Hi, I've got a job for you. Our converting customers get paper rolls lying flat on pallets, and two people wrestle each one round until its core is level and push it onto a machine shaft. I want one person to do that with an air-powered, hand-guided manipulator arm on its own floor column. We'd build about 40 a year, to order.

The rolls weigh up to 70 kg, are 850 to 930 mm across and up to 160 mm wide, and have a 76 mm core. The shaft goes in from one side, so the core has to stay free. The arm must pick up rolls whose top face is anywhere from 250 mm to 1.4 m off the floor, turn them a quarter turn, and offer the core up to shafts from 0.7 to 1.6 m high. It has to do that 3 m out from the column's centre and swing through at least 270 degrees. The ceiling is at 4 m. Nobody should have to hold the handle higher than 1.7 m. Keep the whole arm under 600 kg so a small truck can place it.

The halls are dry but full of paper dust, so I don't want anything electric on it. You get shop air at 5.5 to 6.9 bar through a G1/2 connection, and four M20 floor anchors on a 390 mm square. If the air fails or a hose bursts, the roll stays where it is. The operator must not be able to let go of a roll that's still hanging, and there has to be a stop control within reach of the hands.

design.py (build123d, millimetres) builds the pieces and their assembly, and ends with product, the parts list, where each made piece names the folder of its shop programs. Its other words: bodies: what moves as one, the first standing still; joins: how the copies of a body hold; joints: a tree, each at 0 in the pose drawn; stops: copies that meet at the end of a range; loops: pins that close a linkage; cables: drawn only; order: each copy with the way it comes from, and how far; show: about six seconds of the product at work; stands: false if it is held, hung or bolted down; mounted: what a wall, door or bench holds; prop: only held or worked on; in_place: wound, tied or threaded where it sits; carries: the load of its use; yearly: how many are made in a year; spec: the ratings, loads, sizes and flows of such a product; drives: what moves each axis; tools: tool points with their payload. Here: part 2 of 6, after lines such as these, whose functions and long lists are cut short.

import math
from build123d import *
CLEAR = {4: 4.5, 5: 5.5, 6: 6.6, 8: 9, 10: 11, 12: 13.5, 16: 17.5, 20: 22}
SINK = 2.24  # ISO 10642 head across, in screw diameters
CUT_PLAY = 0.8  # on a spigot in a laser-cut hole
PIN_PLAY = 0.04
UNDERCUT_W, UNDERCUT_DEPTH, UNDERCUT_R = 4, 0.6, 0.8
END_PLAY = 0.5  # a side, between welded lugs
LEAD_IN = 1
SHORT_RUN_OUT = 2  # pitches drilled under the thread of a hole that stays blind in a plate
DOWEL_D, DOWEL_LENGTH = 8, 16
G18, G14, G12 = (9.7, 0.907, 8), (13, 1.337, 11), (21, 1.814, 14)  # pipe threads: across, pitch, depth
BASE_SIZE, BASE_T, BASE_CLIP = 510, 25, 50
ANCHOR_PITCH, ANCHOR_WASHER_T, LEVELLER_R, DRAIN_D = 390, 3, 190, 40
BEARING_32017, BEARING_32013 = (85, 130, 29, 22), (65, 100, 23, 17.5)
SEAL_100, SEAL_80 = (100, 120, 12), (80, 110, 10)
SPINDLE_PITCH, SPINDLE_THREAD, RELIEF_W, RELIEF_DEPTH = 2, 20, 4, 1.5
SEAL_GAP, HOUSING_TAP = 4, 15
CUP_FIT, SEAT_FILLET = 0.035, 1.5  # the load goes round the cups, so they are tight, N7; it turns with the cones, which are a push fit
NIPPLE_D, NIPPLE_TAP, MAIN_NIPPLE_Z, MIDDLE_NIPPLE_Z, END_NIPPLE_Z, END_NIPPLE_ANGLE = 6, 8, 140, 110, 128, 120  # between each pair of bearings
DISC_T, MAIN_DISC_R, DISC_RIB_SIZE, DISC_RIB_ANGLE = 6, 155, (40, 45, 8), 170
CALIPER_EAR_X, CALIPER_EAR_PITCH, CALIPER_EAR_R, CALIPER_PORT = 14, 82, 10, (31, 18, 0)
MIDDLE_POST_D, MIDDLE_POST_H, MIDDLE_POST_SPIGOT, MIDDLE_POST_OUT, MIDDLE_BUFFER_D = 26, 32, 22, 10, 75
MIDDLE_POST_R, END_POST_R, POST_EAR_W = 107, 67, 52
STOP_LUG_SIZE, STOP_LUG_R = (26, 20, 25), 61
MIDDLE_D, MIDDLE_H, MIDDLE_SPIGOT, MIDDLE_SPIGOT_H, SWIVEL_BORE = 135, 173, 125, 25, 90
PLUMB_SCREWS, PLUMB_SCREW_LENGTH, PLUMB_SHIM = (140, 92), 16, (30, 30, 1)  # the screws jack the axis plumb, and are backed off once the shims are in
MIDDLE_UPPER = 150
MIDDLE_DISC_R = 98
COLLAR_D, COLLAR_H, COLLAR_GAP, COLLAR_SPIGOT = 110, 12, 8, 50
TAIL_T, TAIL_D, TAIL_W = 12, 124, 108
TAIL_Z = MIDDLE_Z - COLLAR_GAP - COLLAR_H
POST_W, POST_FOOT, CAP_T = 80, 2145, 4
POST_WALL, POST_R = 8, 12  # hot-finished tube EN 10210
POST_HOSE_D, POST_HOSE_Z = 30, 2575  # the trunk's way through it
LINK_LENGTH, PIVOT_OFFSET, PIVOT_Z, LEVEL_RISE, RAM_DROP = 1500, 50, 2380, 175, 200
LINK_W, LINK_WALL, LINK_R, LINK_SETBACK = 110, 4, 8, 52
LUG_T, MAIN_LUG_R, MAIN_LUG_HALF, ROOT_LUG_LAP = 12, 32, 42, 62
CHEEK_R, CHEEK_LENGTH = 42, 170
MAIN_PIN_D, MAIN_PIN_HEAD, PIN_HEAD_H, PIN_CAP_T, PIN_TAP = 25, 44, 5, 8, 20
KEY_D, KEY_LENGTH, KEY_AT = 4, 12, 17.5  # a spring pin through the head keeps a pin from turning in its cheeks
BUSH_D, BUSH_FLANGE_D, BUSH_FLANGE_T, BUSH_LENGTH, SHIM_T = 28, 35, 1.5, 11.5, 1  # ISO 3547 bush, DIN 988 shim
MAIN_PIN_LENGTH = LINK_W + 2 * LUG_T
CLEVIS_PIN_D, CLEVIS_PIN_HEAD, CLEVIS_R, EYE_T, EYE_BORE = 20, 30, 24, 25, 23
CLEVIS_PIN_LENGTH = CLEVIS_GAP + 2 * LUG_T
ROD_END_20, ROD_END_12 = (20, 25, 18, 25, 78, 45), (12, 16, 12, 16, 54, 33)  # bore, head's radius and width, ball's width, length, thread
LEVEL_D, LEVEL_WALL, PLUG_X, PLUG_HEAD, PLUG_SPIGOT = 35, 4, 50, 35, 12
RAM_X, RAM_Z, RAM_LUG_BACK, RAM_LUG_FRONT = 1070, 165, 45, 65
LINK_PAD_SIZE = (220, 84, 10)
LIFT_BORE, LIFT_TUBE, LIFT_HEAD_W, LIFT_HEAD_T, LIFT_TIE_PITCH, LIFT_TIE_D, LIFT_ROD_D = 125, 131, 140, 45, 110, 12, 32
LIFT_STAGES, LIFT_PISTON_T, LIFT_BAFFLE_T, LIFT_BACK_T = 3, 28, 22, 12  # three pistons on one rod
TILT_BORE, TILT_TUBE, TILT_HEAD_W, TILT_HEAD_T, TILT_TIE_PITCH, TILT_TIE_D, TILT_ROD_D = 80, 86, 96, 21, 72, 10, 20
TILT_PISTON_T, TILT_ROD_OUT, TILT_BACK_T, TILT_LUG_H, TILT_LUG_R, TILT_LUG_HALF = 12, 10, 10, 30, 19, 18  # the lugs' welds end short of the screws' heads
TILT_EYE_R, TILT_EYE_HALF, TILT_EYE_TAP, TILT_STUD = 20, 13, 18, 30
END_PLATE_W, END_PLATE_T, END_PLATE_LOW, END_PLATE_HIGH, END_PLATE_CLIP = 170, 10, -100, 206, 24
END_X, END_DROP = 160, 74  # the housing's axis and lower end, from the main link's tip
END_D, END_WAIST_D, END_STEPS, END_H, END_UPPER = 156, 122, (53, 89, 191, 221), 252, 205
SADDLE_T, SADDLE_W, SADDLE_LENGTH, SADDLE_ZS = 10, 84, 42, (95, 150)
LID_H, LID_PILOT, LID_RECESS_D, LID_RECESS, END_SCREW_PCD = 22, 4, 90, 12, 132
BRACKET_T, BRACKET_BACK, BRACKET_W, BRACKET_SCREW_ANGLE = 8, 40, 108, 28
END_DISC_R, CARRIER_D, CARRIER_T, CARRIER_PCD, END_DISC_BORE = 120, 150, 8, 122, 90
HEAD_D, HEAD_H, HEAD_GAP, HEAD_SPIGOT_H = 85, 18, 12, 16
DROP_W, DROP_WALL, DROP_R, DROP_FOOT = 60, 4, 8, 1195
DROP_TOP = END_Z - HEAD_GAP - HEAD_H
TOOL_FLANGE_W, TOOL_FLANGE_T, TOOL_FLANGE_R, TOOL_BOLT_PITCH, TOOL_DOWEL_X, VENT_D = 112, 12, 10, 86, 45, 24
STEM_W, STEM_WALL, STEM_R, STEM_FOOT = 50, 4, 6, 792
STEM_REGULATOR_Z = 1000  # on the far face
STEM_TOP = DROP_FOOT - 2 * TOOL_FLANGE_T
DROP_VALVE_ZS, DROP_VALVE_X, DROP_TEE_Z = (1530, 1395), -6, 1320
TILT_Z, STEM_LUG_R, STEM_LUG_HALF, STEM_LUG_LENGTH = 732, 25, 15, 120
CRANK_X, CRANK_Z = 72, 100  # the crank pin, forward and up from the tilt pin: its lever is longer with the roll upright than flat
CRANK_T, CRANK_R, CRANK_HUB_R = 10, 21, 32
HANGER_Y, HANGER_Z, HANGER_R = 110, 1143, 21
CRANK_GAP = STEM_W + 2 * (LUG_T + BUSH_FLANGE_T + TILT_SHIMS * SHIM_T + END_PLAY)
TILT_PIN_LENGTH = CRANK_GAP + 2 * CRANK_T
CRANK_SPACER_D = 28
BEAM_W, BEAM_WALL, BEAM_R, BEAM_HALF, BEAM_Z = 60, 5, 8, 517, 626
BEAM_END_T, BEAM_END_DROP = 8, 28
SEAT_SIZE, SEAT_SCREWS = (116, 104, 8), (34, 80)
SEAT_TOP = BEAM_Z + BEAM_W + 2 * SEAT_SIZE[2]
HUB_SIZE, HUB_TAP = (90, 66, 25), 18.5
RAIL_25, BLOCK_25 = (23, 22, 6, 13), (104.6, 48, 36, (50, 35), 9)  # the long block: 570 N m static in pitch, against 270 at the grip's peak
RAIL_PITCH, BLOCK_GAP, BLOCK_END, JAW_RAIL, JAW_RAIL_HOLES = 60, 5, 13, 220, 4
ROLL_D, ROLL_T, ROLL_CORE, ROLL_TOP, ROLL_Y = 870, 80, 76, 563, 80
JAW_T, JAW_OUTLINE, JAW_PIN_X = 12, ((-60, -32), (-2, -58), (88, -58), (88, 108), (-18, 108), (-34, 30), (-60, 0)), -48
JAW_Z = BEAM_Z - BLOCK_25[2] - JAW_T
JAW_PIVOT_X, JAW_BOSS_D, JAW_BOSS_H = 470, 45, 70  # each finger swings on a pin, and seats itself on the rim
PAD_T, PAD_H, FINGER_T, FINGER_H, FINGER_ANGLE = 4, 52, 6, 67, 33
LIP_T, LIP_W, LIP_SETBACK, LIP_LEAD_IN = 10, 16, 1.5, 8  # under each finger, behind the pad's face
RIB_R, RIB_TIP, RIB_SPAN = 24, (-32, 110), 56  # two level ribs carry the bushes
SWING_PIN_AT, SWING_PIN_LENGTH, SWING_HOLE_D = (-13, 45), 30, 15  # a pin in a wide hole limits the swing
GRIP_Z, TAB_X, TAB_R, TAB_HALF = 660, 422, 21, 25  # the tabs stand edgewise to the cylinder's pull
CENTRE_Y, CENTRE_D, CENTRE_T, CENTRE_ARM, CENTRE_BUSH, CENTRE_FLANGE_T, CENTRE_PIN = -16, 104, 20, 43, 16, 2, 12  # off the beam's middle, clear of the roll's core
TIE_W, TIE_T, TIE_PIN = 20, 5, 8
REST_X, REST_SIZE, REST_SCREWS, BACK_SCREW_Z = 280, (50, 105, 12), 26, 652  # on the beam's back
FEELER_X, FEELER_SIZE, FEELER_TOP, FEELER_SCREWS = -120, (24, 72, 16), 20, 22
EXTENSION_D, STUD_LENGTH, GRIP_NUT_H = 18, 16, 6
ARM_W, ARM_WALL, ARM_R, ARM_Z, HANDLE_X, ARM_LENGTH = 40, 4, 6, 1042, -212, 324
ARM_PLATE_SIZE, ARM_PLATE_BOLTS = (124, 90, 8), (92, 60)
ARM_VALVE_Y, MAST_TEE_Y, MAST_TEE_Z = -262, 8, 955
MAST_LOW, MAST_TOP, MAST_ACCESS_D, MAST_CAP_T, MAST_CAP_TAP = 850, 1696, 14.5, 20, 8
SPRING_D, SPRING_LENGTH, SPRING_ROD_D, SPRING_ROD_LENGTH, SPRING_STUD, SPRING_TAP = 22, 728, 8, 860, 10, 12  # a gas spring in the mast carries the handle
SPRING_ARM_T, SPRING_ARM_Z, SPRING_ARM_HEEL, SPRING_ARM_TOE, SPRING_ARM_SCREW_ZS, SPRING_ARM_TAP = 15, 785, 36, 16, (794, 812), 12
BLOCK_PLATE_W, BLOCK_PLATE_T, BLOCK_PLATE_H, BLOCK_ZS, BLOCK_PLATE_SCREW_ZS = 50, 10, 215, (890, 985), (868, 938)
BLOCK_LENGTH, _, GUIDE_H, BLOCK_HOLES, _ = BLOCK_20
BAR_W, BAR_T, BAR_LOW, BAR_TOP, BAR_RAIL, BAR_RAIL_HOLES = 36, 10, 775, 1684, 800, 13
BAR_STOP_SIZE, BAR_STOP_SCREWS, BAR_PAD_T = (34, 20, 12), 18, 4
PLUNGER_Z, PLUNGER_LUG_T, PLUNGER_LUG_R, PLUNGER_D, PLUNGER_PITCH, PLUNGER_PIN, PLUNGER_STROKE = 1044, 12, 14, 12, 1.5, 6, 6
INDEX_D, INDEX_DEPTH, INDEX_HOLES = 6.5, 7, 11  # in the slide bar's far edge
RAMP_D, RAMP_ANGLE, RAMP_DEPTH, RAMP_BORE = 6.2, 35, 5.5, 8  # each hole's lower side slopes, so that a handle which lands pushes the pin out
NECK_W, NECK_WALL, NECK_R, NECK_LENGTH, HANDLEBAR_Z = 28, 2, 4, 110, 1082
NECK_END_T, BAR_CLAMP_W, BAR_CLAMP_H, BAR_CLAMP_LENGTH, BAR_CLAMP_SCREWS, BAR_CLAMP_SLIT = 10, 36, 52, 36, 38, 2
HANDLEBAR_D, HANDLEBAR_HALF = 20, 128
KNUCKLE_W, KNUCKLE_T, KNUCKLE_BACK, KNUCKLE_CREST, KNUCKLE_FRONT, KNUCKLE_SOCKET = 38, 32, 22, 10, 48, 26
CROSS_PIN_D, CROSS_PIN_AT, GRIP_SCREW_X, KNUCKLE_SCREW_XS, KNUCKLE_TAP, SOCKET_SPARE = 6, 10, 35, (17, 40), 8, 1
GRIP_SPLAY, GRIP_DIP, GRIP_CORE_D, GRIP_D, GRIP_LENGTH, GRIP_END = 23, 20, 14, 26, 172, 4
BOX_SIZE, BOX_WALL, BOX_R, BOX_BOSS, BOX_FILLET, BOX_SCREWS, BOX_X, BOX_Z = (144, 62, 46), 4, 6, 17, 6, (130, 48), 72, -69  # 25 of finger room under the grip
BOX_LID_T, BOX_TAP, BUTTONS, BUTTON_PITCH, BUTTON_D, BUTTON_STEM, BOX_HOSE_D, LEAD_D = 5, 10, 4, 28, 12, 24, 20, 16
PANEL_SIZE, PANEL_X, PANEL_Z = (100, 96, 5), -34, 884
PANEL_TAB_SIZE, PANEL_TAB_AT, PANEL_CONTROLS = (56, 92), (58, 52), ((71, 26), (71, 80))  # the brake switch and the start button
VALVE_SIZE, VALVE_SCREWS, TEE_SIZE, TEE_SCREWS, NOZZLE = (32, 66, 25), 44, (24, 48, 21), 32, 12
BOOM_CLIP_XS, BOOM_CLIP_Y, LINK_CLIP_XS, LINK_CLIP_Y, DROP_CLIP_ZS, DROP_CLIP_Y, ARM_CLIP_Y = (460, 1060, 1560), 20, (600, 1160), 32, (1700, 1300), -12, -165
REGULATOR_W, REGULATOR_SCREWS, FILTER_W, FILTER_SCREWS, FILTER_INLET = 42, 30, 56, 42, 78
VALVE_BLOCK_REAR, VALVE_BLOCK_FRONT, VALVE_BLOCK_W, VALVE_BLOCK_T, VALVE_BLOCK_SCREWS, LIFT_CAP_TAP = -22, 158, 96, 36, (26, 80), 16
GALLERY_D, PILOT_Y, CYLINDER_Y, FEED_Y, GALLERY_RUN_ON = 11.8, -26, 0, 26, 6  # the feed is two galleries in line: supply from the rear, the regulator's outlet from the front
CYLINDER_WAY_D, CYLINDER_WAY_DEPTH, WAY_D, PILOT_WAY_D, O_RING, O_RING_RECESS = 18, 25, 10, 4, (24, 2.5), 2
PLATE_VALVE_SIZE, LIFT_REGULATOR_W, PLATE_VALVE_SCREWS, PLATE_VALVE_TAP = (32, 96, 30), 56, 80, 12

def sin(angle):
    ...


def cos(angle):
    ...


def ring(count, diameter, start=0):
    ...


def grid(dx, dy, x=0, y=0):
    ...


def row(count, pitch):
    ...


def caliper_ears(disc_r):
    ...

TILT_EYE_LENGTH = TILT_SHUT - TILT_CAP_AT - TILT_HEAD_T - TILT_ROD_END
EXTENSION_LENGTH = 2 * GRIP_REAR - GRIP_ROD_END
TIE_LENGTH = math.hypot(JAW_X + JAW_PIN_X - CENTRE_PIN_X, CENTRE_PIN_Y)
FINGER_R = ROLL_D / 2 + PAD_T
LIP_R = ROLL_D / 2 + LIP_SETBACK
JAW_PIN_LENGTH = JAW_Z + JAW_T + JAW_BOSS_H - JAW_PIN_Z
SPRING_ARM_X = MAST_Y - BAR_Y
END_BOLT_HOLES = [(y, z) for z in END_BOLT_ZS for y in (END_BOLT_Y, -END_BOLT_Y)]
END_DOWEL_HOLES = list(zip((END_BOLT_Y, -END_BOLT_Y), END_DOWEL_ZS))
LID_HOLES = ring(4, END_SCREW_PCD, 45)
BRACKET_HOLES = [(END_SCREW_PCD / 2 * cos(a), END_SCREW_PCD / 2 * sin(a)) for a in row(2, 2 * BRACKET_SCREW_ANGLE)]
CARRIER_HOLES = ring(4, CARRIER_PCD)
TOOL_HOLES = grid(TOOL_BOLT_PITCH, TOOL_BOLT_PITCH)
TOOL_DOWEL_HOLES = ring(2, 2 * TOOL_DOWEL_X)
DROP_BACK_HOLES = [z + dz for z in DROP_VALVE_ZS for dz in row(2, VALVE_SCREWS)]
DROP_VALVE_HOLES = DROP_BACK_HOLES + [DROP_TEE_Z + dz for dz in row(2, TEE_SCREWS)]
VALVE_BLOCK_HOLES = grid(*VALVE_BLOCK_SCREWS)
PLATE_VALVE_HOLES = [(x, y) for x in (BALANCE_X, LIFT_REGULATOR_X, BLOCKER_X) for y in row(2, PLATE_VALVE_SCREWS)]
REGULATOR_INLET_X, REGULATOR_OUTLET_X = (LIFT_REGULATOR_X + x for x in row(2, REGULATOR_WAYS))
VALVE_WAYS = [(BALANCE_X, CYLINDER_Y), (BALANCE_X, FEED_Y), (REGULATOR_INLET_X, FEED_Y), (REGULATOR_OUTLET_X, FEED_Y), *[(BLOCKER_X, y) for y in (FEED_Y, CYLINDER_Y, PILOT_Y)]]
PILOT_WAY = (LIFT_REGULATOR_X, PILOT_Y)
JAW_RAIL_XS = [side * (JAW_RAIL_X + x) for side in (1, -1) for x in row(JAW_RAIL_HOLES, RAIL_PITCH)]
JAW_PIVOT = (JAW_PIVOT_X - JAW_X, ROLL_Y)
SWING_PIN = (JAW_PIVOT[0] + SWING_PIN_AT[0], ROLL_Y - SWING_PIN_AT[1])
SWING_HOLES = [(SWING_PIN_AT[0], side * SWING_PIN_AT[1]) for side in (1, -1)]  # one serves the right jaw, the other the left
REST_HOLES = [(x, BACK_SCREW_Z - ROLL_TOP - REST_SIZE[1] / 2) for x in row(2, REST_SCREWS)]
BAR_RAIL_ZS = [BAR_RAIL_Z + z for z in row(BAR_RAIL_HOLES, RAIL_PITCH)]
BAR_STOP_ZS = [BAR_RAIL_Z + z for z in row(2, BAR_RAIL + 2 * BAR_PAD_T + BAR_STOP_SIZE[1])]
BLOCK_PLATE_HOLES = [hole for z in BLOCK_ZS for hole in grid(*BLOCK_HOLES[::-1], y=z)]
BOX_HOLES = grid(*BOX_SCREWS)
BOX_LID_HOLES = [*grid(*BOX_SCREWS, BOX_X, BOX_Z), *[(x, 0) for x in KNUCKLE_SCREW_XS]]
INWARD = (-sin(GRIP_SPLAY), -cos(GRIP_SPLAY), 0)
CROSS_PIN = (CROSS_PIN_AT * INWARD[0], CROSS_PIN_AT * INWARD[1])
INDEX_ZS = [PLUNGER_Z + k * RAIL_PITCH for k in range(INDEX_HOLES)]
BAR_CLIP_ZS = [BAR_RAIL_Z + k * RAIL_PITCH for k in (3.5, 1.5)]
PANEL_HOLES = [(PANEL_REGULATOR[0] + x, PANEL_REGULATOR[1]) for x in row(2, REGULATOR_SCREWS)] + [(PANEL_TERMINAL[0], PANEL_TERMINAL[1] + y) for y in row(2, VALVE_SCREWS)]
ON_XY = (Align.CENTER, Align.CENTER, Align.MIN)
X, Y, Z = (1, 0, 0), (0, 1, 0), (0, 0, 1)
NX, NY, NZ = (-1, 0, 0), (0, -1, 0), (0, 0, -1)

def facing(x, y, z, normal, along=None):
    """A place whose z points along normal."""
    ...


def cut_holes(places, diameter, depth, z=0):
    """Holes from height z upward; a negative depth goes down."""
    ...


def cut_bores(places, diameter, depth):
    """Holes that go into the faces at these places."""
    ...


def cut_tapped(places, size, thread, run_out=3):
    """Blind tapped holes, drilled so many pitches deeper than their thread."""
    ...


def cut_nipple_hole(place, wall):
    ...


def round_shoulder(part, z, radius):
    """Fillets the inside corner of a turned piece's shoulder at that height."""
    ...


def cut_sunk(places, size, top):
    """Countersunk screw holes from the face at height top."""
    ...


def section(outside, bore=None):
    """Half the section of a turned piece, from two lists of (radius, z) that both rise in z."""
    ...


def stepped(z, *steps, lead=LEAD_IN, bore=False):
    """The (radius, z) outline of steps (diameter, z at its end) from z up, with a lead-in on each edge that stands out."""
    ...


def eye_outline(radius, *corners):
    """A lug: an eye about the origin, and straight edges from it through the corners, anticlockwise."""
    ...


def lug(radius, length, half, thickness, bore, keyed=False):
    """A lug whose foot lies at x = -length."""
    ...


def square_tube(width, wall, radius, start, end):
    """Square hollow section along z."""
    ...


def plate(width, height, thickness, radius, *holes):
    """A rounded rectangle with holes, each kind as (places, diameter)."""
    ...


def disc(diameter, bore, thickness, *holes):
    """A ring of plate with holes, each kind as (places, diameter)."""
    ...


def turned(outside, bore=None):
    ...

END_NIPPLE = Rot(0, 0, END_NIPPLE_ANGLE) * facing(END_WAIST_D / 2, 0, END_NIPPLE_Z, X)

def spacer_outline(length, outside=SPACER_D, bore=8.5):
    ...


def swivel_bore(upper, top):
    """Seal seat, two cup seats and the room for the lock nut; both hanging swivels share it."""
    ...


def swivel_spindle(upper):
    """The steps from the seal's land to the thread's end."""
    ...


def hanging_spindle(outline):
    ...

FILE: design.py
def middle_spindle_outline():
    collar = -COLLAR_GAP - COLLAR_H
    return stepped(collar - TAIL_T, (COLLAR_SPIGOT, collar), (COLLAR_D, -COLLAR_GAP), *swivel_spindle(MIDDLE_UPPER), lead=RELIEF_DEPTH)


def make_middle_spindle():
    return hanging_spindle(middle_spindle_outline())


def make_tail_plate():
    with BuildPart() as part:
        with BuildSketch():
            Circle(TAIL_D / 2)
            RectangleRounded(MIDDLE_DISC_R + CALIPER_EAR_X + 14, TAIL_W, 12, align=(Align.MIN, Align.CENTER))
            SlotCenterPoint((0, MIDDLE_POST_R / 2), (0, MIDDLE_POST_R), POST_EAR_W)
            Circle((COLLAR_SPIGOT + CUT_PLAY) / 2, mode=Mode.SUBTRACT)
        extrude(amount=TAIL_T)
        cut_holes([(0, MIDDLE_POST_R)], MIDDLE_POST_SPIGOT + CUT_PLAY, TAIL_T)
        cut_holes(caliper_ears(MIDDLE_DISC_R), 8, TAIL_T)
    return part.part


def make_post():
    with BuildPart() as part:
        add(square_tube(POST_W, POST_WALL, POST_R, POST_FOOT, TAIL_Z - TAIL_T))
        cut_bores([facing(0, POST_W / 2, POST_HOSE_Z, Y)], POST_HOSE_D, POST_W)
    return part.part


def tube_cap(width, wall, radius):
    """Closes a square tube, half a wall in from its outside, with a vent."""
    return plate(width - wall, width - wall, CAP_T, radius - wall / 2, ([(0, 0)], 5))


def make_post_cap():
    return tube_cap(POST_W, POST_WALL, POST_R)


def make_root_lug():
    return lug(MAIN_LUG_R, PIVOT_OFFSET + ROOT_LUG_LAP, MAIN_LUG_HALF, LUG_T, BUSH_D)


def make_clevis_lug():
    return lug(CLEVIS_R, PIVOT_OFFSET, CLEVIS_R, LUG_T, CLEVIS_PIN_D)


def make_cylinder_eye():
    return lug(CLEVIS_R, PIVOT_OFFSET, CLEVIS_R + 4, EYE_T, EYE_BORE)


# ---------------------------------------------------------------- parallelogram
def make_main_link():
    with BuildPart() as part:
        add(square_tube(LINK_W, LINK_WALL, LINK_R, LINK_SETBACK, LINK_LENGTH - LINK_SETBACK))
        cut_bores([facing(LINK_CLIP_Y, LINK_W / 2, z, Y) for z in LINK_CLIP_XS], 4, LINK_WALL)
    return part.part


def make_link_cap():
    return tube_cap(LINK_W, LINK_WALL, LINK_R)


def make_link_cheek():
    return lug(CHEEK_R, CHEEK_LENGTH, CHEEK_R - 4, LUG_T, MAIN_PIN_D, keyed=True)


def make_link_pad():
    return plate(*LINK_PAD_SIZE, 12)


def make_ram_lug():
    rise = RAM_Z - LINK_W / 2 - LINK_PAD_SIZE[2]
    with BuildPart() as part:
        extrude(eye_outline(CLEVIS_R, (RAM_LUG_FRONT, rise), (-RAM_LUG_BACK, rise)), LUG_T, dir=Z)
        cut_holes([(0, 0)], CLEVIS_PIN_D, LUG_T)
    return part.part


def make_levelling_tube():
    with BuildPart() as part:
        with BuildSketch(Plane.XY.offset(PLUG_X + PLUG_HEAD)):
            Circle(LEVEL_D / 2)
            Circle(LEVEL_D / 2 - LEVEL_WALL, mode=Mode.SUBTRACT)
        extrude(amount=LINK_LENGTH - 2 * (PLUG_X + PLUG_HEAD))
    return part.part


def tube_plug_outline():
    length = PLUG_HEAD + PLUG_SPIGOT
    return stepped(0, (LEVEL_D, PLUG_HEAD), (LEVEL_D - 2 * LEVEL_WALL - CUT_PLAY, length)), [(10, 0), (10, length)]


def make_tube_plug():
    """Tapped M20 x 1.5 for the rod end, which sets the drop tube plumb."""
    return turned(*tube_plug_outline())


def undercut(shank):
    return [(shank - UNDERCUT_DEPTH, 0), (shank - UNDERCUT_DEPTH, UNDERCUT_W / 2), (shank, UNDERCUT_W)]


def pin_outline(diameter, head, length):
    shank = (diameter - PIN_PLAY) / 2
    return [*stepped(-PIN_HEAD_H, (head, 0)), *undercut(shank), (shank, length - LEAD_IN), (shank - LEAD_IN, length)]


def pivot_pin(diameter, head, length, screw, keyed=False):
    """A headed pin, tapped for the screw that holds its keeper."""
    with BuildPart() as part:
        revolve(section(pin_outline(diameter, head, length)), Axis.Z)
        round_shoulder(part, 0, UNDERCUT_R)
        cut_tapped([facing(0, 0, length, Z)], screw, PIN_TAP)
        if keyed:
            cut_holes([(KEY_AT, 0)], CLEAR[KEY_D], -PIN_HEAD_H)
    return part.part


def make_main_pin():
    return pivot_pin(MAIN_PIN_D, MAIN_PIN_HEAD, MAIN_PIN_LENGTH, 8, keyed=True)


def make_clevis_pin():
    return pivot_pin(CLEVIS_PIN_D, CLEVIS_PIN_HEAD, CLEVIS_PIN_LENGTH, 10)


def pin_cap_outline():
    return stepped(0, (MAIN_PIN_HEAD, PIN_CAP_T))


def make_pin_cap():
    with BuildPart() as part:
        revolve(section(pin_cap_outline()), Axis.Z)
        cut_sunk([(0, 0)], 8, PIN_CAP_T)
    return part.part


def make_lift_back_plate():
    return plate(LIFT_HEAD_W, LIFT_HEAD_W, LIFT_BACK_T, 6, (grid(LIFT_TIE_PITCH, LIFT_TIE_PITCH), CLEAR[LIFT_TIE_D]))


REAR_PORTS = [facing(VALVE_BLOCK_REAR, y, VALVE_BLOCK_T / 2, NX) for y in (PILOT_Y, CYLINDER_Y, FEED_Y)]
FRONT_PORTS = [facing(VALVE_BLOCK_FRONT, y, VALVE_BLOCK_T / 2, X) for y in (PILOT_Y, CYLINDER_Y, FEED_Y)]


def galleries():
    """Each as (port, depth). The pilot's and the cylinder's meet in the middle; the supply and the regulator's outlet end blind."""
    through = (VALVE_BLOCK_FRONT - VALVE_BLOCK_REAR) / 2 + GALLERY_RUN_ON
    return [*[(port, through) for port in REAR_PORTS[:2] + FRONT_PORTS[:2]],
            (REAR_PORTS[2], REGULATOR_INLET_X - VALVE_BLOCK_REAR + GALLERY_RUN_ON), (FRONT_PORTS[2], VALVE_BLOCK_FRONT - REGULATOR_OUTLET_X + GALLERY_RUN_ON)]


def make_valve_block():
    """Carries every valve that the lift cylinder's air reaches, so that no hose holds the load."""
    with BuildPart() as part:
        with BuildSketch():
            with Locations((VALVE_BLOCK_REAR, 0)):
                RectangleRounded(VALVE_BLOCK_FRONT - VALVE_BLOCK_REAR, VALVE_BLOCK_W, 3, align=(Align.MIN, Align.CENTER))
        extrude(amount=VALVE_BLOCK_T)
        for port, depth in galleries():
            cut_bores([port], GALLERY_D, depth)
        cut_bores(REAR_PORTS + FRONT_PORTS, G14[0], G14[2] + 2)
        cut_holes([(0, CYLINDER_Y)], CYLINDER_WAY_D, CYLINDER_WAY_DEPTH)
        cut_holes([(0, CYLINDER_Y)], O_RING[0] + 2 * O_RING[1], O_RING_RECESS)
        cut_holes(VALVE_WAYS, WAY_D, -VALVE_BLOCK_T / 2, VALVE_BLOCK_T)
        cut_holes([PILOT_WAY], PILOT_WAY_D, -VALVE_BLOCK_T / 2, VALVE_BLOCK_T)
        cut_holes(VALVE_BLOCK_HOLES, CLEAR[6], VALVE_BLOCK_T)
        cut_tapped([facing(x, y, VALVE_BLOCK_T, Z) for x, y in PLATE_VALVE_HOLES], 5, PLATE_VALVE_TAP)
    return part.part


# ---------------------------------------------------------------- end swivel
def end_plate(bolt_hole):
    with BuildPart() as part:
        with BuildSketch() as outline:
            with Locations((0, END_PLATE_LOW)):
                Rectangle(END_PLATE_W, END_PLATE_HIGH - END_PLATE_LOW, align=(Align.CENTER, Align.MIN))
            chamfer(outline.vertices(), END_PLATE_CLIP)
        extrude(amount=END_PLATE_T)
        cut_holes(END_BOLT_HOLES, bolt_hole, END_PLATE_T)
        cut_holes(END_DOWEL_HOLES, DOWEL_D, END_PLATE_T)
    return part.part


def make_end_plate():
    return end_plate(CLEAR[10])


def make_housing_plate():
    return end_plate(10)


def make_tip_lug():
    return lug(MAIN_LUG_R, PIVOT_OFFSET, MAIN_LUG_HALF, LUG_T, BUSH_D)


def make_housing_saddle():
    with BuildPart() as part:
        with BuildSketch():
            with Locations((PIVOT_OFFSET + 2 * END_PLATE_T - END_X, 0)):
                Rectangle(SADDLE_LENGTH, SADDLE_W, align=(Align.MIN, Align.CENTER))
            Circle(END_WAIST_D / 2, mode=Mode.SUBTRACT)
        extrude(amount=SADDLE_T)
    return part.part


def end_housing_outline():
    barrel, waist = END_D / 2, END_WAIST_D / 2
    outside = [(barrel - LEAD_IN, 0), (barrel, LEAD_IN), *zip((barrel, waist, waist, barrel), END_STEPS), (barrel, END_H - LEAD_IN), (barrel - LEAD_IN, END_H)]
    return outside, swivel_bore(END_UPPER, END_H)


def make_end_housing():
    with BuildPart() as part:
        revolve(section(*end_housing_outline()), Axis.Z)
        cut_tapped([facing(x, y, END_H, Z) for x, y in LID_HOLES], 6, HOUSING_TAP)
        cut_tapped([facing(x, y, 0, NZ) for x, y in BRACKET_HOLES], 8, HOUSING_TAP)
        cut_tapped([facing(-END_POST_R, 0, 0, NZ)], 12, HOUSING_TAP)
        cut_nipple_hole(END_NIPPLE, (END_WAIST_D - SWIVEL_BORE) / 2)
    return part.part


def lid_outline():
    outside = [*stepped(-LID_PILOT, (BEARING_32013[1] - 0.1, 0), (END_D, LID_H), lead=0.5)[:-2], (END_D / 2, LID_H - 3), (END_D / 2 - 3, LID_H)]
    return outside, [(LID_RECESS_D / 2, -LID_PILOT), (LID_RECESS_D / 2, LID_RECESS), (0, LID_RECESS), (0, LID_H)]


def make_lid():
    with BuildPart() as part:
        revolve(section(*lid_outline()), Axis.Z)
        cut_sunk(LID_HOLES, 6, LID_H)
    return part.part


def make_caliper_bracket():
    with BuildPart() as part:
        with BuildSketch():
            with Locations((BRACKET_BACK, 0)):
                RectangleRounded(END_DISC_R + CALIPER_EAR_X + 13 - BRACKET_BACK, BRACKET_W, 12, align=(Align.MIN, Align.CENTER))
            Circle(SEAL_80[1] / 2, mode=Mode.SUBTRACT)
        extrude(amount=BRACKET_T)
        cut_holes(BRACKET_HOLES, CLEAR[8], BRACKET_T)
        cut_holes(caliper_ears(END_DISC_R), CLEAR[8], BRACKET_T)
    return part.part


def end_spindle_outline():
    head = -HEAD_GAP - HEAD_H
    return stepped(head - HEAD_SPIGOT_H, (DROP_W - 2 * DROP_WALL - CUT_PLAY, head), (HEAD_D, -HEAD_GAP), *swivel_spindle(END_UPPER), lead=RELIEF_DEPTH)


def make_end_spindle():
    return hanging_spindle(end_spindle_outline())


def make_disc_carrier():
    """Pushed against two faces of the drop tube and welded; the stainless disc is screwed between it and the ring."""
    with BuildPart() as part:
        with BuildSketch():
            Circle(CARRIER_D / 2)
            with Locations((CUT_PLAY / 2, CUT_PLAY / 2)):
                RectangleRounded(DROP_W + CUT_PLAY, DROP_W + CUT_PLAY, DROP_R, mode=Mode.SUBTRACT)
        extrude(amount=CARRIER_T)
        cut_holes(CARRIER_HOLES, CLEAR[8], CARRIER_T)
    return part.part


def make_end_disc():
    return disc(2 * END_DISC_R, END_DISC_BORE, DISC_T, (CARRIER_HOLES, CLEAR[8]))


def make_disc_ring():
    return disc(CARRIER_D, END_DISC_BORE, CARRIER_T, (CARRIER_HOLES, 8))


def make_stop_lug():
    return plate(*STOP_LUG_SIZE, 2)


# ---------------------------------------------------------------- drop tube and stem
def make_drop_tube():
    with BuildPart() as part:
        add(square_tube(DROP_W, DROP_WALL, DROP_R, DROP_FOOT, DROP_TOP))
        cut_bores([facing(DROP_VALVE_X, -DROP_W / 2, z, NY) for z in DROP_VALVE_HOLES], 4, DROP_WALL)
        cut_bores([facing(DROP_VALVE_X, DROP_W / 2, z, Y) for z in DROP_BACK_HOLES], 4, DROP_WALL)
        cut_bores([facing(-DROP_W / 2, DROP_CLIP_Y, z, NX) for z in DROP_CLIP_ZS], 4, DROP_WALL)
    return part.part


def tool_flange(bolt_hole):
    return plate(TOOL_FLANGE_W, TOOL_FLANGE_W, TOOL_FLANGE_T, TOOL_FLANGE_R, (TOOL_HOLES, bolt_hole), (TOOL_DOWEL_HOLES, DOWEL_D), ([(0, 0)], VENT_D))


def make_tool_flange():
    return tool_flange(CLEAR[10])


def make_stem_flange():
    return tool_flange(10)


def make_stem():
    with BuildPart() as part:
        add(square_tube(STEM_W, STEM_WALL, STEM_R, STEM_FOOT, STEM_TOP))
        cut_bores([facing(0, STEM_W / 2, STEM_REGULATOR_Z + z, Y) for z in row(2, REGULATOR_SCREWS)], 4, STEM_WALL)
    return part.part


def make_stem_lug():
    return lug(STEM_LUG_R, STEM_LUG_LENGTH, STEM_LUG_HALF, LUG_T, BUSH_D)


def make_hanger_eye():
    return lug(HANGER_R, HANGER_Y - STEM_W / 2, HANGER_R - 3, EYE_T, EYE_BORE)


def make_tilt_back_plate():
    return plate(TILT_HEAD_W, TILT_HEAD_W, TILT_BACK_T, 6, (grid(TILT_TIE_PITCH, TILT_TIE_PITCH), CLEAR[TILT_TIE_D]))


def make_tilt_lug():
    return lug(TILT_LUG_R, TILT_LUG_H, TILT_LUG_HALF, LUG_T, CLEVIS_PIN_D)


def make_tilt_eye():
    """Shorter than a bought rod eye; a stud holds it on the rod."""
    with BuildPart() as part:
        add(lug(TILT_EYE_R, TILT_EYE_LENGTH, TILT_EYE_HALF, EYE_T, EYE_BORE))
        cut_tapped([facing(-TILT_EYE_LENGTH, 0, EYE_T / 2, NX)], 12, TILT_EYE_TAP)
    return part.part


def make_tilt_pin():
    return pivot_pin(MAIN_PIN_D, MAIN_PIN_HEAD, TILT_PIN_LENGTH, 8, keyed=True)


def make_crank_pin():
    return pivot_pin(CLEVIS_PIN_D, CLEVIS_PIN_HEAD, TILT_PIN_LENGTH, 10)


def crank_spacer_outline():
    return spacer_outline((CRANK_GAP - EYE_T) / 2 - 2 * END_PLAY, CRANK_SPACER_D, CLEVIS_PIN_D + 0.5)


def make_crank_spacer():
    return turned(*crank_spacer_outline())


# ---------------------------------------------------------------- gripper
def make_crank_cheek():
    """About the crank pin; the tilt pin lies at (CRANK_X, -CRANK_Z)."""
    foot = SEAT_TOP - TILT_Z - CRANK_Z
    with BuildPart() as part:
        with BuildSketch() as outline:
            add(eye_outline(CRANK_R, (-4, 15 - CRANK_Z), (CRANK_X - 44, foot), (CRANK_X + CRANK_HUB_R + 4, foot), (CRANK_X + CRANK_HUB_R, 14 - CRANK_Z)))
            fillet([v for v in outline.vertices() if foot < v.Y < -CRANK_R], CRANK_HUB_R)
        extrude(amount=CRANK_T)
        cut_holes([(0, 0)], CLEVIS_PIN_D, CRANK_T)
        cut_holes([(CRANK_X, -CRANK_Z)], MAIN_PIN_D, CRANK_T)
        cut_holes([(CRANK_X - KEY_AT, -CRANK_Z)], KEY_D, CRANK_T)
    return part.part


def make_crank_plate():
    return plate(*SEAT_SIZE, 8, (grid(*SEAT_SCREWS), CLEAR[8]))


def make_beam_seat():
    return plate(*SEAT_SIZE, 8, (grid(*SEAT_SCREWS), 8))


def beam_back_holes():
    """For the two rests, and for the feeler."""
    height = BACK_SCREW_Z - BEAM_Z - BEAM_W / 2
    return ([facing(BEAM_W / 2, height, side * REST_X + x, X) for side in (1, -1) for x in row(2, REST_SCREWS)],
            [facing(BEAM_W / 2, height + y, FEELER_X, X) for y in row(2, FEELER_SCREWS)])


def make_beam():
    """Along z; y is up, and +x the back."""
    rests, feeler = beam_back_holes()
    with BuildPart() as part:
        add(square_tube(BEAM_W, BEAM_WALL, BEAM_R, -BEAM_HALF, BEAM_HALF))
        cut_bores([facing(0, -BEAM_W / 2, z, NY) for z in JAW_RAIL_XS] + rests, 6, BEAM_WALL)
        cut_bores(feeler, 4, BEAM_WALL)
    return part.part


def make_roll_rest():
    """The tool lands on the roll with two of these, which reach lower than the linkage's screws."""
    with BuildPart() as part:
        add(plate(*REST_SIZE, 8))
        cut_sunk(REST_HOLES, 6, REST_SIZE[2])
    return part.part

def make_beam_end():
    with BuildPart() as part:
        with BuildSketch() as outline:
            with Locations((0, -BEAM_END_DROP / 2)):
                Rectangle(BEAM_W, BEAM_W + BEAM_END_DROP)
            fillet(outline.vertices().group_by(Axis.Y)[0], 20)
            fillet(outline.vertices().group_by(Axis.Y)[-1], BEAM_R)
        extrude(amount=BEAM_END_T)
    return part.part


def make_hub_block():
    with BuildPart() as part:
        add(plate(*HUB_SIZE, 6))
        cut_tapped([facing(0, CENTRE_Y, 0, NZ)], 10, HUB_TAP, SHORT_RUN_OUT)
    return part.part


def make_centring_disc():
    return disc(CENTRE_D, CENTRE_BUSH, CENTRE_T, (ring(2, 2 * CENTRE_ARM), 6))


def make_centring_link():
    with BuildPart() as part:
        with BuildSketch():
            SlotCenterPoint((TIE_LENGTH / 2, 0), (TIE_LENGTH, 0), TIE_W)
        extrude(amount=TIE_T)
        cut_holes([(0, 0), (TIE_LENGTH, 0)], TIE_PIN, TIE_T)
    return part.part


def make_jaw_plate():
    with BuildPart() as part:
        with BuildSketch() as outline:
            Polygon(*JAW_OUTLINE, align=None)
            fillet(outline.vertices(), 6)
        extrude(amount=JAW_T)
        cut_holes(grid(*BLOCK_25[3]), CLEAR[6], JAW_T)
        cut_holes([(JAW_PIN_X, CENTRE_Y)], 6, JAW_T)
        cut_holes([JAW_PIVOT], MAIN_PIN_D, JAW_T)
        cut_holes([SWING_PIN], DOWEL_D, JAW_T)
    return part.part


def make_jaw_tab():
    return lug(TAB_R, GRIP_Z - JAW_Z - JAW_T, TAB_HALF, LUG_T, ROD_END_12[0])


def make_jaw_boss():
    return disc(JAW_BOSS_D, MAIN_PIN_D, JAW_BOSS_H)


def make_jaw_pin():
    """The finger hangs on its head."""
    return pivot_pin(MAIN_PIN_D, MAIN_PIN_HEAD, JAW_PIN_LENGTH, 12)


def rim_shell(radius, thickness, height):
    """A strip that is rolled to the paper roll's rim, about the roll's axis."""
    with BuildPart() as part:
        with BuildSketch(Plane.XZ.rotated((0, 0, -FINGER_ANGLE / 2))):
            with Locations((radius, 0)):
                Rectangle(thickness, height, align=(Align.MIN, Align.MIN))
        revolve(axis=Axis.Z, revolution_arc=FINGER_ANGLE)
    return part.part


def make_jaw_finger():
    return rim_shell(FINGER_R, FINGER_T, FINGER_H)


def make_jaw_pad():  # of finely ribbed sheet, drawn smooth
    return rim_shell(ROLL_D / 2, PAD_T, PAD_H)


def jaw_lip_blank():
    """About the roll's axis; the notch lets the jaw pin's head pass."""
    with BuildPart() as part:
        add(rim_shell(LIP_R, LIP_W, LIP_T))
        cut_holes([(JAW_PIVOT_X, 0)], MAIN_PIN_HEAD + 2, LIP_T)
    return part.part


def make_jaw_lip():
    """Its bevel leads the finger over the roll's edge, and it shields the pad's glued edge."""
    with BuildPart() as part:
        add(jaw_lip_blank())
        Cone(LIP_R + LIP_LEAD_IN, LIP_R, LIP_LEAD_IN, rotation=(0, 0, 180), align=ON_XY, mode=Mode.SUBTRACT)
    return part.part


def make_jaw_rib():
    """About the finger's pin; its hollow edge lies on the finger."""
    x, y = RIB_TIP
    with BuildPart() as part:
        with BuildSketch():
            add(eye_outline(RIB_R, (x, y), (2 * x, y), (2 * x, -y), (x, -y)))
            with Locations((-JAW_PIVOT_X, 0)):
                Circle(FINGER_R + FINGER_T, mode=Mode.SUBTRACT)
        extrude(amount=LUG_T)
        cut_holes([(0, 0)], BUSH_D, LUG_T)
        cut_holes(SWING_HOLES, SWING_HOLE_D, LUG_T)
    return part.part


def make_rod_extension():
    with BuildPart() as part:
        Cylinder(EXTENSION_D / 2, EXTENSION_LENGTH, align=ON_XY)
        cut_tapped([facing(0, 0, 0, NZ), facing(0, 0, EXTENSION_LENGTH, Z)], 12, PIN_TAP)
    return part.part


# ---------------------------------------------------------------- handle
def mitred_arm(length):
    """From the mitred corner at z = 0; the other leg leaves toward +x."""
    with BuildPart() as part:
        add(square_tube(ARM_W, ARM_WALL, ARM_R, -ARM_W, length))
        split(bisect_by=Plane((0, 0, 0), z_dir=(-1, 0, 1)), keep=Keep.TOP)
    return part.part


def make_inner_arm():
    return mitred_arm(-HANDLE_X - STEM_W / 2)


def make_outer_arm():
    with BuildPart() as part:
        add(mitred_arm(ARM_LENGTH))
        cut_bores([facing(ARM_W / 2, 0, z - ARM_VALVE_Y, X) for z in row(2, VALVE_SCREWS)], 4, ARM_WALL)
        cut_bores([facing(0, ARM_W / 2, -ARM_CLIP_Y, Y)], 4, ARM_WALL)
    return part.part


def make_arm_plate():
    return plate(*ARM_PLATE_SIZE, 8, (grid(*ARM_PLATE_BOLTS), 8))


def make_mast_plate():
    return plate(*ARM_PLATE_SIZE, 8, (grid(*ARM_PLATE_BOLTS), CLEAR[8]))


def make_mast():
    with BuildPart() as part:
        add(square_tube(ARM_W, ARM_WALL, ARM_R, MAST_LOW, MAST_TOP))
        cut_bores([facing(0, ARM_W / 2, z, Y) for z in BLOCK_PLATE_SCREW_ZS], MAST_ACCESS_D, ARM_WALL)
        cut_bores([facing(0, -ARM_W / 2, z, NY) for z in BLOCK_PLATE_SCREW_ZS], CLEAR[8], ARM_WALL)
        cut_bores([facing(ARM_W / 2, MAST_TEE_Y, MAST_TEE_Z + z, X) for z in row(2, TEE_SCREWS)], 4, ARM_WALL)
        cut_bores([facing(ARM_W / 2, 0, MAST_TOP - MAST_CAP_T / 2, X)], CLEAR[5], ARM_W)
    return part.part


def mast_cap_holes():
    half = ARM_W / 2 - ARM_WALL - END_PLAY / 2
    return [facing(side * half, 0, MAST_CAP_T / 2, (side, 0, 0)) for side in (1, -1)]


def make_mast_cap():
    """A plug that two screws hold in the mast; the gas spring hangs from it."""
    width = ARM_W - 2 * ARM_WALL - END_PLAY
    with BuildPart() as part:
        add(plate(width, width, MAST_CAP_T, ARM_R - ARM_WALL))
        cut_tapped([facing(0, 0, 0, NZ)], 6, SPRING_TAP)
        cut_tapped(mast_cap_holes(), 5, MAST_CAP_TAP)
    return part.part


def spring_arm_holes():
    """Two in the heel, which is screwed to the slide bar, and one in the toe for the gas spring's rod."""
    return [facing(0, z - SPRING_ARM_Z, SPRING_ARM_T / 2, NX) for z in SPRING_ARM_SCREW_ZS], [facing(SPRING_ARM_X, SPRING_ARM_TOE, SPRING_ARM_T / 2, Y)]


def make_spring_arm():
    heel, toe = spring_arm_holes()
    tip = SPRING_ARM_X + 10
    with BuildPart() as part:
        with BuildSketch():
            Polygon((0, 0), (tip, 0), (tip, SPRING_ARM_TOE), (SPRING_ARM_X - 12, SPRING_ARM_TOE), (20, SPRING_ARM_HEEL), (0, SPRING_ARM_HEEL), align=None)
        extrude(amount=SPRING_ARM_T)
        cut_tapped(heel, 6, SPRING_ARM_TAP)
        cut_bores(toe, 6, SPRING_ARM_TOE)
    return part.part


def make_block_plate():
    with BuildPart() as part:
        with BuildSketch():
            with Locations((0, MAST_LOW)):
                RectangleRounded(BLOCK_PLATE_W, BLOCK_PLATE_H, 3, align=(Align.CENTER, Align.MIN))
        extrude(amount=BLOCK_PLATE_T)
        cut_sunk(BLOCK_PLATE_HOLES, 5, BLOCK_PLATE_T)
        cut_holes([(0, z) for z in BLOCK_PLATE_SCREW_ZS], 8, BLOCK_PLATE_T)
    return part.part


def make_plunger_lug():
    return lug(PLUNGER_LUG_R, BLOCK_PLATE_T + GUIDE_H + BAR_T / 2, PLUNGER_LUG_R, PLUNGER_LUG_T, PLUNGER_D)


def index_ramps():
    """The mouths of the slanted bores whose lower sides are the ramps."""
    across, out = Vector(sin(RAMP_ANGLE), cos(RAMP_ANGLE), 0), Vector(cos(RAMP_ANGLE), -sin(RAMP_ANGLE), 0)
    return [facing(*(Vector(BAR_W / 2 - RAMP_DEPTH, z - PLUNGER_PIN / 2, BAR_T / 2) + across * RAMP_D / 2 + out * RAMP_BORE), tuple(out), Z) for z in INDEX_ZS]


def make_slide_bar():
    with BuildPart() as part:
        with BuildSketch():
            with Locations((0, BAR_LOW)):
                RectangleRounded(BAR_W, BAR_TOP - BAR_LOW, 3, align=(Align.CENTER, Align.MIN))
        extrude(amount=BAR_T)
        cut_holes([(0, z) for z in BAR_RAIL_ZS], 5, BAR_T)
        cut_holes([(x, z) for z in BAR_STOP_ZS for x in row(2, BAR_STOP_SCREWS)], 5, BAR_T)
        cut_holes([(0, z) for z in BAR_CLIP_ZS], 4, BAR_T)
        cut_holes([(0, z) for z in SPRING_ARM_SCREW_ZS], CLEAR[6], BAR_T)
        cut_bores(index_ramps(), RAMP_D, RAMP_BORE)
        cut_bores([facing(BAR_W / 2, z, BAR_T / 2, X) for z in INDEX_ZS], INDEX_D, INDEX_DEPTH)
    return part.part


def make_bar_stop():
    return plate(*BAR_STOP_SIZE, 2, ([(x, 0) for x in row(2, BAR_STOP_SCREWS)], CLEAR[5]))


def make_bar_pad():
    return plate(BAR_STOP_SIZE[0], BAR_STOP_SIZE[2], BAR_PAD_T, 1)


def make_panel():
    with BuildPart() as part:
        with BuildSketch():
            RectangleRounded(*PANEL_SIZE[:2], 12)
            with Locations(PANEL_TAB_AT):
                RectangleRounded(*PANEL_TAB_SIZE, 12)
        extrude(amount=PANEL_SIZE[2])
        cut_holes(PANEL_HOLES, 4, PANEL_SIZE[2])
        cut_holes(PANEL_CONTROLS, BUTTON_D + END_PLAY, PANEL_SIZE[2])
    return part.part


def make_neck():
    return square_tube(NECK_W, NECK_WALL, NECK_R, 0, NECK_LENGTH)


def make_neck_end():
    return plate(BAR_CLAMP_W, BAR_CLAMP_H, NECK_END_T, 4, ([(0, y) for y in row(2, BAR_CLAMP_SCREWS)], 5))


def make_bar_clamp():
    """A slit block round the handlebar, which lies along x; the upper screw draws the slit shut, and a cross pin carries the grips' torque."""
    with BuildPart() as part:
        Box(BAR_CLAMP_W, BAR_CLAMP_H, BAR_CLAMP_LENGTH)
        Cylinder(HANDLEBAR_D / 2, BAR_CLAMP_W, rotation=(0, 90, 0), mode=Mode.SUBTRACT)
        Box(BAR_CLAMP_W, BAR_CLAMP_H, BAR_CLAMP_SLIT, align=(Align.CENTER, Align.MIN, Align.CENTER), mode=Mode.SUBTRACT)
        cut_holes([(0, y) for y in row(2, BAR_CLAMP_SCREWS)], CLEAR[5], BAR_CLAMP_LENGTH, -BAR_CLAMP_LENGTH / 2)
        cut_holes([(0, 0)], CROSS_PIN_D, BAR_CLAMP_LENGTH, -BAR_CLAMP_LENGTH / 2)
    return part.part


def handlebar_holes():
    """One for each knuckle, and a level one for the clamp."""
    level = Vector(sin(GRIP_DIP), cos(GRIP_DIP), 0)
    return [*[facing(HANDLEBAR_D / 2, 0, z, X) for z in row(2, 2 * (HANDLEBAR_HALF - CROSS_PIN_AT))], facing(*(level * HANDLEBAR_D / 2), tuple(level), Z)]


def make_handlebar():
    with BuildPart() as part:
        Cylinder(HANDLEBAR_D / 2, 2 * HANDLEBAR_HALF)
        cut_bores(handlebar_holes(), CROSS_PIN_D, HANDLEBAR_D)
    return part.part


def make_knuckle():
    """The grip leaves along +x; the handlebar ends at the origin, and its face is square to it."""
    half = KNUCKLE_W / 2
    inner = [(x, -(half + x * sin(GRIP_SPLAY)) / cos(GRIP_SPLAY)) for x in (-KNUCKLE_BACK, KNUCKLE_CREST)]
    with BuildPart() as part:
        with BuildSketch(Plane.XY.offset(-KNUCKLE_T / 2)) as outline:
            Polygon((KNUCKLE_FRONT, half), (-KNUCKLE_BACK, half), *inner, (KNUCKLE_FRONT, -14), align=None)
            fillet(outline.vertices(), 3)
        extrude(amount=KNUCKLE_T)
        cut_bores([facing(*(Vector(INWARD) * half), INWARD, Z)], HANDLEBAR_D, half + SOCKET_SPARE)
        cut_bores([facing(KNUCKLE_FRONT, 0, 0, X)], GRIP_CORE_D, KNUCKLE_SOCKET + SOCKET_SPARE)
        cut_bores([facing(*CROSS_PIN, KNUCKLE_T / 2, Z)], CROSS_PIN_D, KNUCKLE_T)
        cut_holes([(GRIP_SCREW_X, 0)], 6, KNUCKLE_T / 2)
        cut_tapped([facing(x, half, 0, Y) for x in KNUCKLE_SCREW_XS], 4, KNUCKLE_TAP)
    return part.part


def grip_core_outline():
    return stepped(0, (GRIP_CORE_D, KNUCKLE_SOCKET + GRIP_LENGTH - GRIP_END))


def make_grip_core():
    return turned(grip_core_outline())


def box_room():
    """The pocket, which leaves a boss in each corner."""
    length, width, _ = BOX_SIZE
    with BuildSketch() as room:
        Rectangle(length - 2 * BOX_WALL, width - 2 * BOX_BOSS)
        Rectangle(length - 2 * BOX_BOSS, width - 2 * BOX_WALL)
        fillet(room.vertices(), BOX_FILLET)
    return room.sketch


def make_control_box():
    """Open at z = 0; the buttons stand in its floor."""
    length, width, depth = BOX_SIZE
    room = box_room()
    with BuildPart() as part:
        with BuildSketch():
            RectangleRounded(length, width, BOX_R)
        extrude(amount=depth)
        extrude(room, depth - BOX_WALL, dir=Z, mode=Mode.SUBTRACT)
        cut_holes([(x, 0) for x in row(BUTTONS, BUTTON_PITCH)], BUTTON_D + END_PLAY, depth)
        cut_bores([facing(-length / 2, 0, depth / 2, NX)], BOX_HOSE_D, BOX_WALL + 1)
        cut_tapped([facing(x, y, 0, NZ) for x, y in BOX_HOLES], 4, BOX_TAP)
    return part.part


def make_box_lid():
    """Closes the box and hangs it from the knuckle, whose handlebar ends at the origin."""
    with BuildPart() as part:
        with BuildSketch() as outline:
            with Locations((BOX_X, BOX_Z)):
                Rectangle(*BOX_SIZE[:2])
            with Locations((BOX_X - BOX_SIZE[0] / 2, BOX_Z)):
                Rectangle(KNUCKLE_FRONT - BOX_X + BOX_SIZE[0] / 2, 12 - BOX_Z, align=(Align.MIN, Align.MIN))
            fillet(outline.vertices(), BOX_R)
        extrude(amount=BOX_LID_T)
        cut_holes(BOX_LID_HOLES, CLEAR[4], BOX_LID_T)
    return part.part


# ---------------------------------------------------------------- standard parts
CAP_HEAD = {4: (7, 3), 5: (8.5, 4), 6: (10, 5), 8: (13, 6), 10: (16, 8), 12: (18, 10), 16: (24, 14)}  # across, key
HEXAGON = {12: (18, 7.5), 16: (24, 10), 20: (30, 12.5)}  # across flats, high
BUTTON_HEAD = {4: (7.6, 2.2, 2.5), 5: (9.5, 2.75, 3), 6: (10.5, 3.3, 4)}  # across, high, key


def cut_socket(key, top, depth):
    with BuildSketch(Plane.XY.offset(top)) as socket:
        RegularPolygon(key / 2, 6, major_radius=False)
    extrude(socket.sketch, -depth, mode=Mode.SUBTRACT)


def shank(size, length):
    return [(size / 2 - 0.6, -length), (size / 2, 0.6 - length)]


def make_cap_screw(size, length):
    """ISO 4762"""
    head, key = CAP_HEAD[size]
    with BuildPart() as part:
        revolve(section([*shank(size, length), (size / 2, 0), (head / 2, 0), (head / 2, 0.9 * size), (head / 2 - 0.1 * size, size)]), Axis.Z)
        cut_socket(key, size, 0.55 * size)
    return part.part


def make_hex_bolt(size, length):
    """ISO 4017"""
    flats, high = HEXAGON[size]
    with BuildPart() as part:
        with BuildSketch():
            RegularPolygon(flats / 2, 6, major_radius=False)
        extrude(amount=high)
        revolve(section([*shank(size, length), (size / 2, 0)]), Axis.Z)
    return part.part


def make_floor_anchor():  # only what stands above the concrete
    return make_hex_bolt(20, BASE_T + ANCHOR_WASHER_T)


def make_sunk_screw(size, length):
    """ISO 10642"""
    with BuildPart() as part:
        revolve(section([*shank(size, length), (size / 2, -(SINK - 1) * size / 2), (SINK * size / 2, 0)]), Axis.Z)
        cut_socket(CAP_HEAD[size][1] - 1, 0, 0.44 * size)
    return part.part


def make_button_screw(size, length):
    """ISO 7380"""
    head, high, key = BUTTON_HEAD[size]
    with BuildPart() as part:
        revolve(section([*shank(size, length), (size / 2, 0), (head / 2, 0), (head / 2, 0.15 * high), (0.42 * head, 0.55 * high), (0.22 * head, high)]), Axis.Z)
        cut_socket(key, high, 0.6 * high)
    return part.part


def make_set_screw(size, length):
    """ISO 4026"""
    with BuildPart() as part:
        revolve(section([*shank(size, length), (size / 2, 0)]), Axis.Z)
        cut_socket(size / 2, 0, 0.39 * length)
    return part.part


def make_shoulder_screw(shoulder, length, size, thread, head, high):
    """ISO 7379; its origin is under the head."""
    neck = shoulder / 2 - PIN_PLAY / 2
    with BuildPart() as part:
        revolve(section([*shank(size, length + thread), (size / 2, -length), (neck, -length), (neck, 0), (head / 2, 0), (head / 2, high)]), Axis.Z)
        cut_socket(shoulder / 2, high, high / 2)
    return part.part


def make_thin_nut(size, flats, high):
    """ISO 4035, and with its own height ISO 4032"""
    with BuildPart() as part:
        with BuildSketch():
            RegularPolygon(flats / 2, 6, major_radius=False)
            Circle(size / 2, mode=Mode.SUBTRACT)
        extrude(amount=high)
    return part.part


def make_washer(bore, outside, thickness):
    return disc(outside, bore, thickness)


def make_o_ring(bore, cord):
    with BuildPart() as part:
        Torus((bore + cord) / 2, cord / 2)
    return part.part


def make_plumb_shim():
    with BuildPart() as part:
        add(plate(*PLUMB_SHIM, 8, ([(0, 0)], CLEAR[12])))
        Box(PLUMB_SHIM[0], CLEAR[12], PLUMB_SHIM[2], align=(Align.MAX, Align.CENTER, Align.MIN), mode=Mode.SUBTRACT)
    return part.part


def make_grease_nipple():
    """DIN 71412 A"""
    with BuildPart() as part:
        with BuildSketch():
            RegularPolygon(3.5, 6, major_radius=False)
        extrude(amount=3)
        revolve(section([*shank(NIPPLE_D, 5.5), (NIPPLE_D / 2, 0), (2.2, 0), (2.2, 5), (3.2, 7), (3.2, 8), (1.8, 10)]), Axis.Z)
    return part.part


def make_spring_pin(diameter, length):
    """ISO 8752, as it sits in its hole"""
    with BuildPart() as part:
        revolve(section(stepped(0, (diameter, length), lead=0.1 * diameter), [(0.3 * diameter, 0), (0.3 * diameter, length)]), Axis.Z)
        Box(diameter, 0.1 * diameter, length, align=(Align.MIN, Align.CENTER, Align.MIN), mode=Mode.SUBTRACT)
    return part.part


# ---------------------------------------------------------------- bought bearings and guides
def raceway(bearing, z):
    bore, outside, width, _ = bearing
    return 0.2 * bore + 0.3 * outside - 1 + z * math.tan(math.radians(12))


def make_cup(bearing):
    """The outer ring of a tapered roller bearing; its back face is at z = 0."""
    _, outside, _, cup = bearing
    return turned(stepped(0, (outside, cup)), [(raceway(bearing, z) + 0.05, z) for z in (0, cup)])


def make_cone(bearing):
    """The inner ring with its rollers and cage."""
    bore, _, width, cup = bearing
    outside = [(raceway(bearing, z), z) for z in (0, cup + 2)] + [(raceway(bearing, 0), width)]
    return turned(outside, stepped(0, (bore, width), lead=SEAT_FILLET, bore=True))


def make_lip_seal(seal):
    shaft, outside, width = (seal[0] / 2, seal[1] / 2, seal[2])
    return turned([(outside, 0), (outside, width)], [(shaft + 2, 0), (shaft + 2, 2), (shaft, 5), (shaft, 6), (shaft + 2, 8), (outside - 3, 2.5), (outside - 3, width)])


def make_lock_nut(nut):
    """A socket turns it by its slots, and the locking screws are tightened from its face."""
    thread, outside, width = nut
    with BuildPart() as part:
        revolve(section([(outside / 2 - 5, 0), (outside / 2, 3), (outside / 2, width)], [(thread / 2, 0), (thread / 2, width)]), Axis.Z)
        with PolarLocations(outside / 2, 4):
            Box(6, 8, width, align=ON_XY, mode=Mode.SUBTRACT)
        cut_holes(ring(4, (thread + outside) / 2, 45), 3, -3, width)
    return part.part


def make_flanged_bush(bore, outside, flange, flange_t, length):
    """Its flange stands on z = 0."""
    low = flange_t - length
    return turned([(outside / 2 - 0.3, low), (outside / 2, low + 0.6), (outside / 2, 0), (flange / 2, 0), (flange / 2, flange_t)], stepped(low, (bore, flange_t), lead=0.3, bore=True))


def make_eye_bush():
    return turned(stepped(0, (EYE_BORE, EYE_T), lead=0.4), stepped(0, (CLEVIS_PIN_D, EYE_T), lead=0.3, bore=True))


def rail_section(rail, play=0):
    half, high = rail[0] / 2 + play, rail[1]
    side = [(half, 0), (half, high - 11.5), (half - 3, high - 8.5), (half - 3, high - 6.5), (half, high - 3.5), (half, high + play)]
    return Face(Wire.make_polygon([(0, y, z) for y, z in side] + [(0, -y, z) for y, z in side[::-1]]))


def make_rail(rail, length, holes):
    _, high, screw, seat = rail
    places = [(x, 0) for x in row(holes, RAIL_PITCH)]
    with BuildPart() as part:
        extrude(rail_section(rail), length / 2, both=True)
        cut_holes(places, screw + 1, high)
        cut_holes(places, CAP_HEAD[screw][0] + 1, high, seat)
    return part.part


def make_guide_block(rail, block, side_holes=False):
    """On a rail whose foot is at z = 0."""
    length, width, high, holes, thread = block
    with BuildPart() as part:
        with Locations((0, 0, BLOCK_GAP)):
            Box(length - 2 * BLOCK_END, width, high - BLOCK_GAP, align=ON_XY)
            Box(length, width - 2, high - BLOCK_GAP - 1, align=ON_XY)
        extrude(rail_section(rail, 0.05), length, both=True, mode=Mode.SUBTRACT)
        cut_holes(grid(*holes), rail[2], -thread, high)
        if side_holes:
            cut_bores([facing(x, y, high / 2 + 2, (0, y, 0)) for x, y in grid(holes[0], width)], 8, 6)
    return part.part


def add_round(diameter, start, end, y=0, z=0, mode=Mode.ADD):
    """A cylinder along x."""
    with Locations(((start + end) / 2, y, z)):
        Cylinder(diameter / 2, abs(end - start), rotation=(0, 90, 0), mode=mode)


def make_rod_end(bore, radius, width, ball, length, thread):
    """Its pin lies along y, and its shank toward -x; ball and head are drawn as one"""
    with BuildPart() as part:
        Cylinder(radius, width, rotation=(90, 0, 0))
        Cylinder(0.7 * bore, ball, rotation=(90, 0, 0))
        Box(length - thread, width, 1.2 * bore, align=(Align.MAX, Align.CENTER, Align.CENTER))
        add_round(bore, -length, thread - length)
        Cylinder(bore / 2, ball, rotation=(90, 0, 0), mode=Mode.SUBTRACT)
    return part.part


def make_spring_barrel():
    """Hangs from z = 0."""
    bore = SPRING_ROD_D / 2 + 0.05
    outside = [*stepped(-SPRING_LENGTH, (SPRING_D, 0)), (3, 0), (3, SPRING_STUD)]
    return turned(outside, [(bore, -SPRING_LENGTH), (bore, -10), (0, -10), (0, SPRING_STUD)])


def make_spring_rod():
    return turned([*shank(6, SPRING_STUD), (3, 0), (SPRING_ROD_D / 2, 0), (SPRING_ROD_D / 2, SPRING_ROD_LENGTH)])
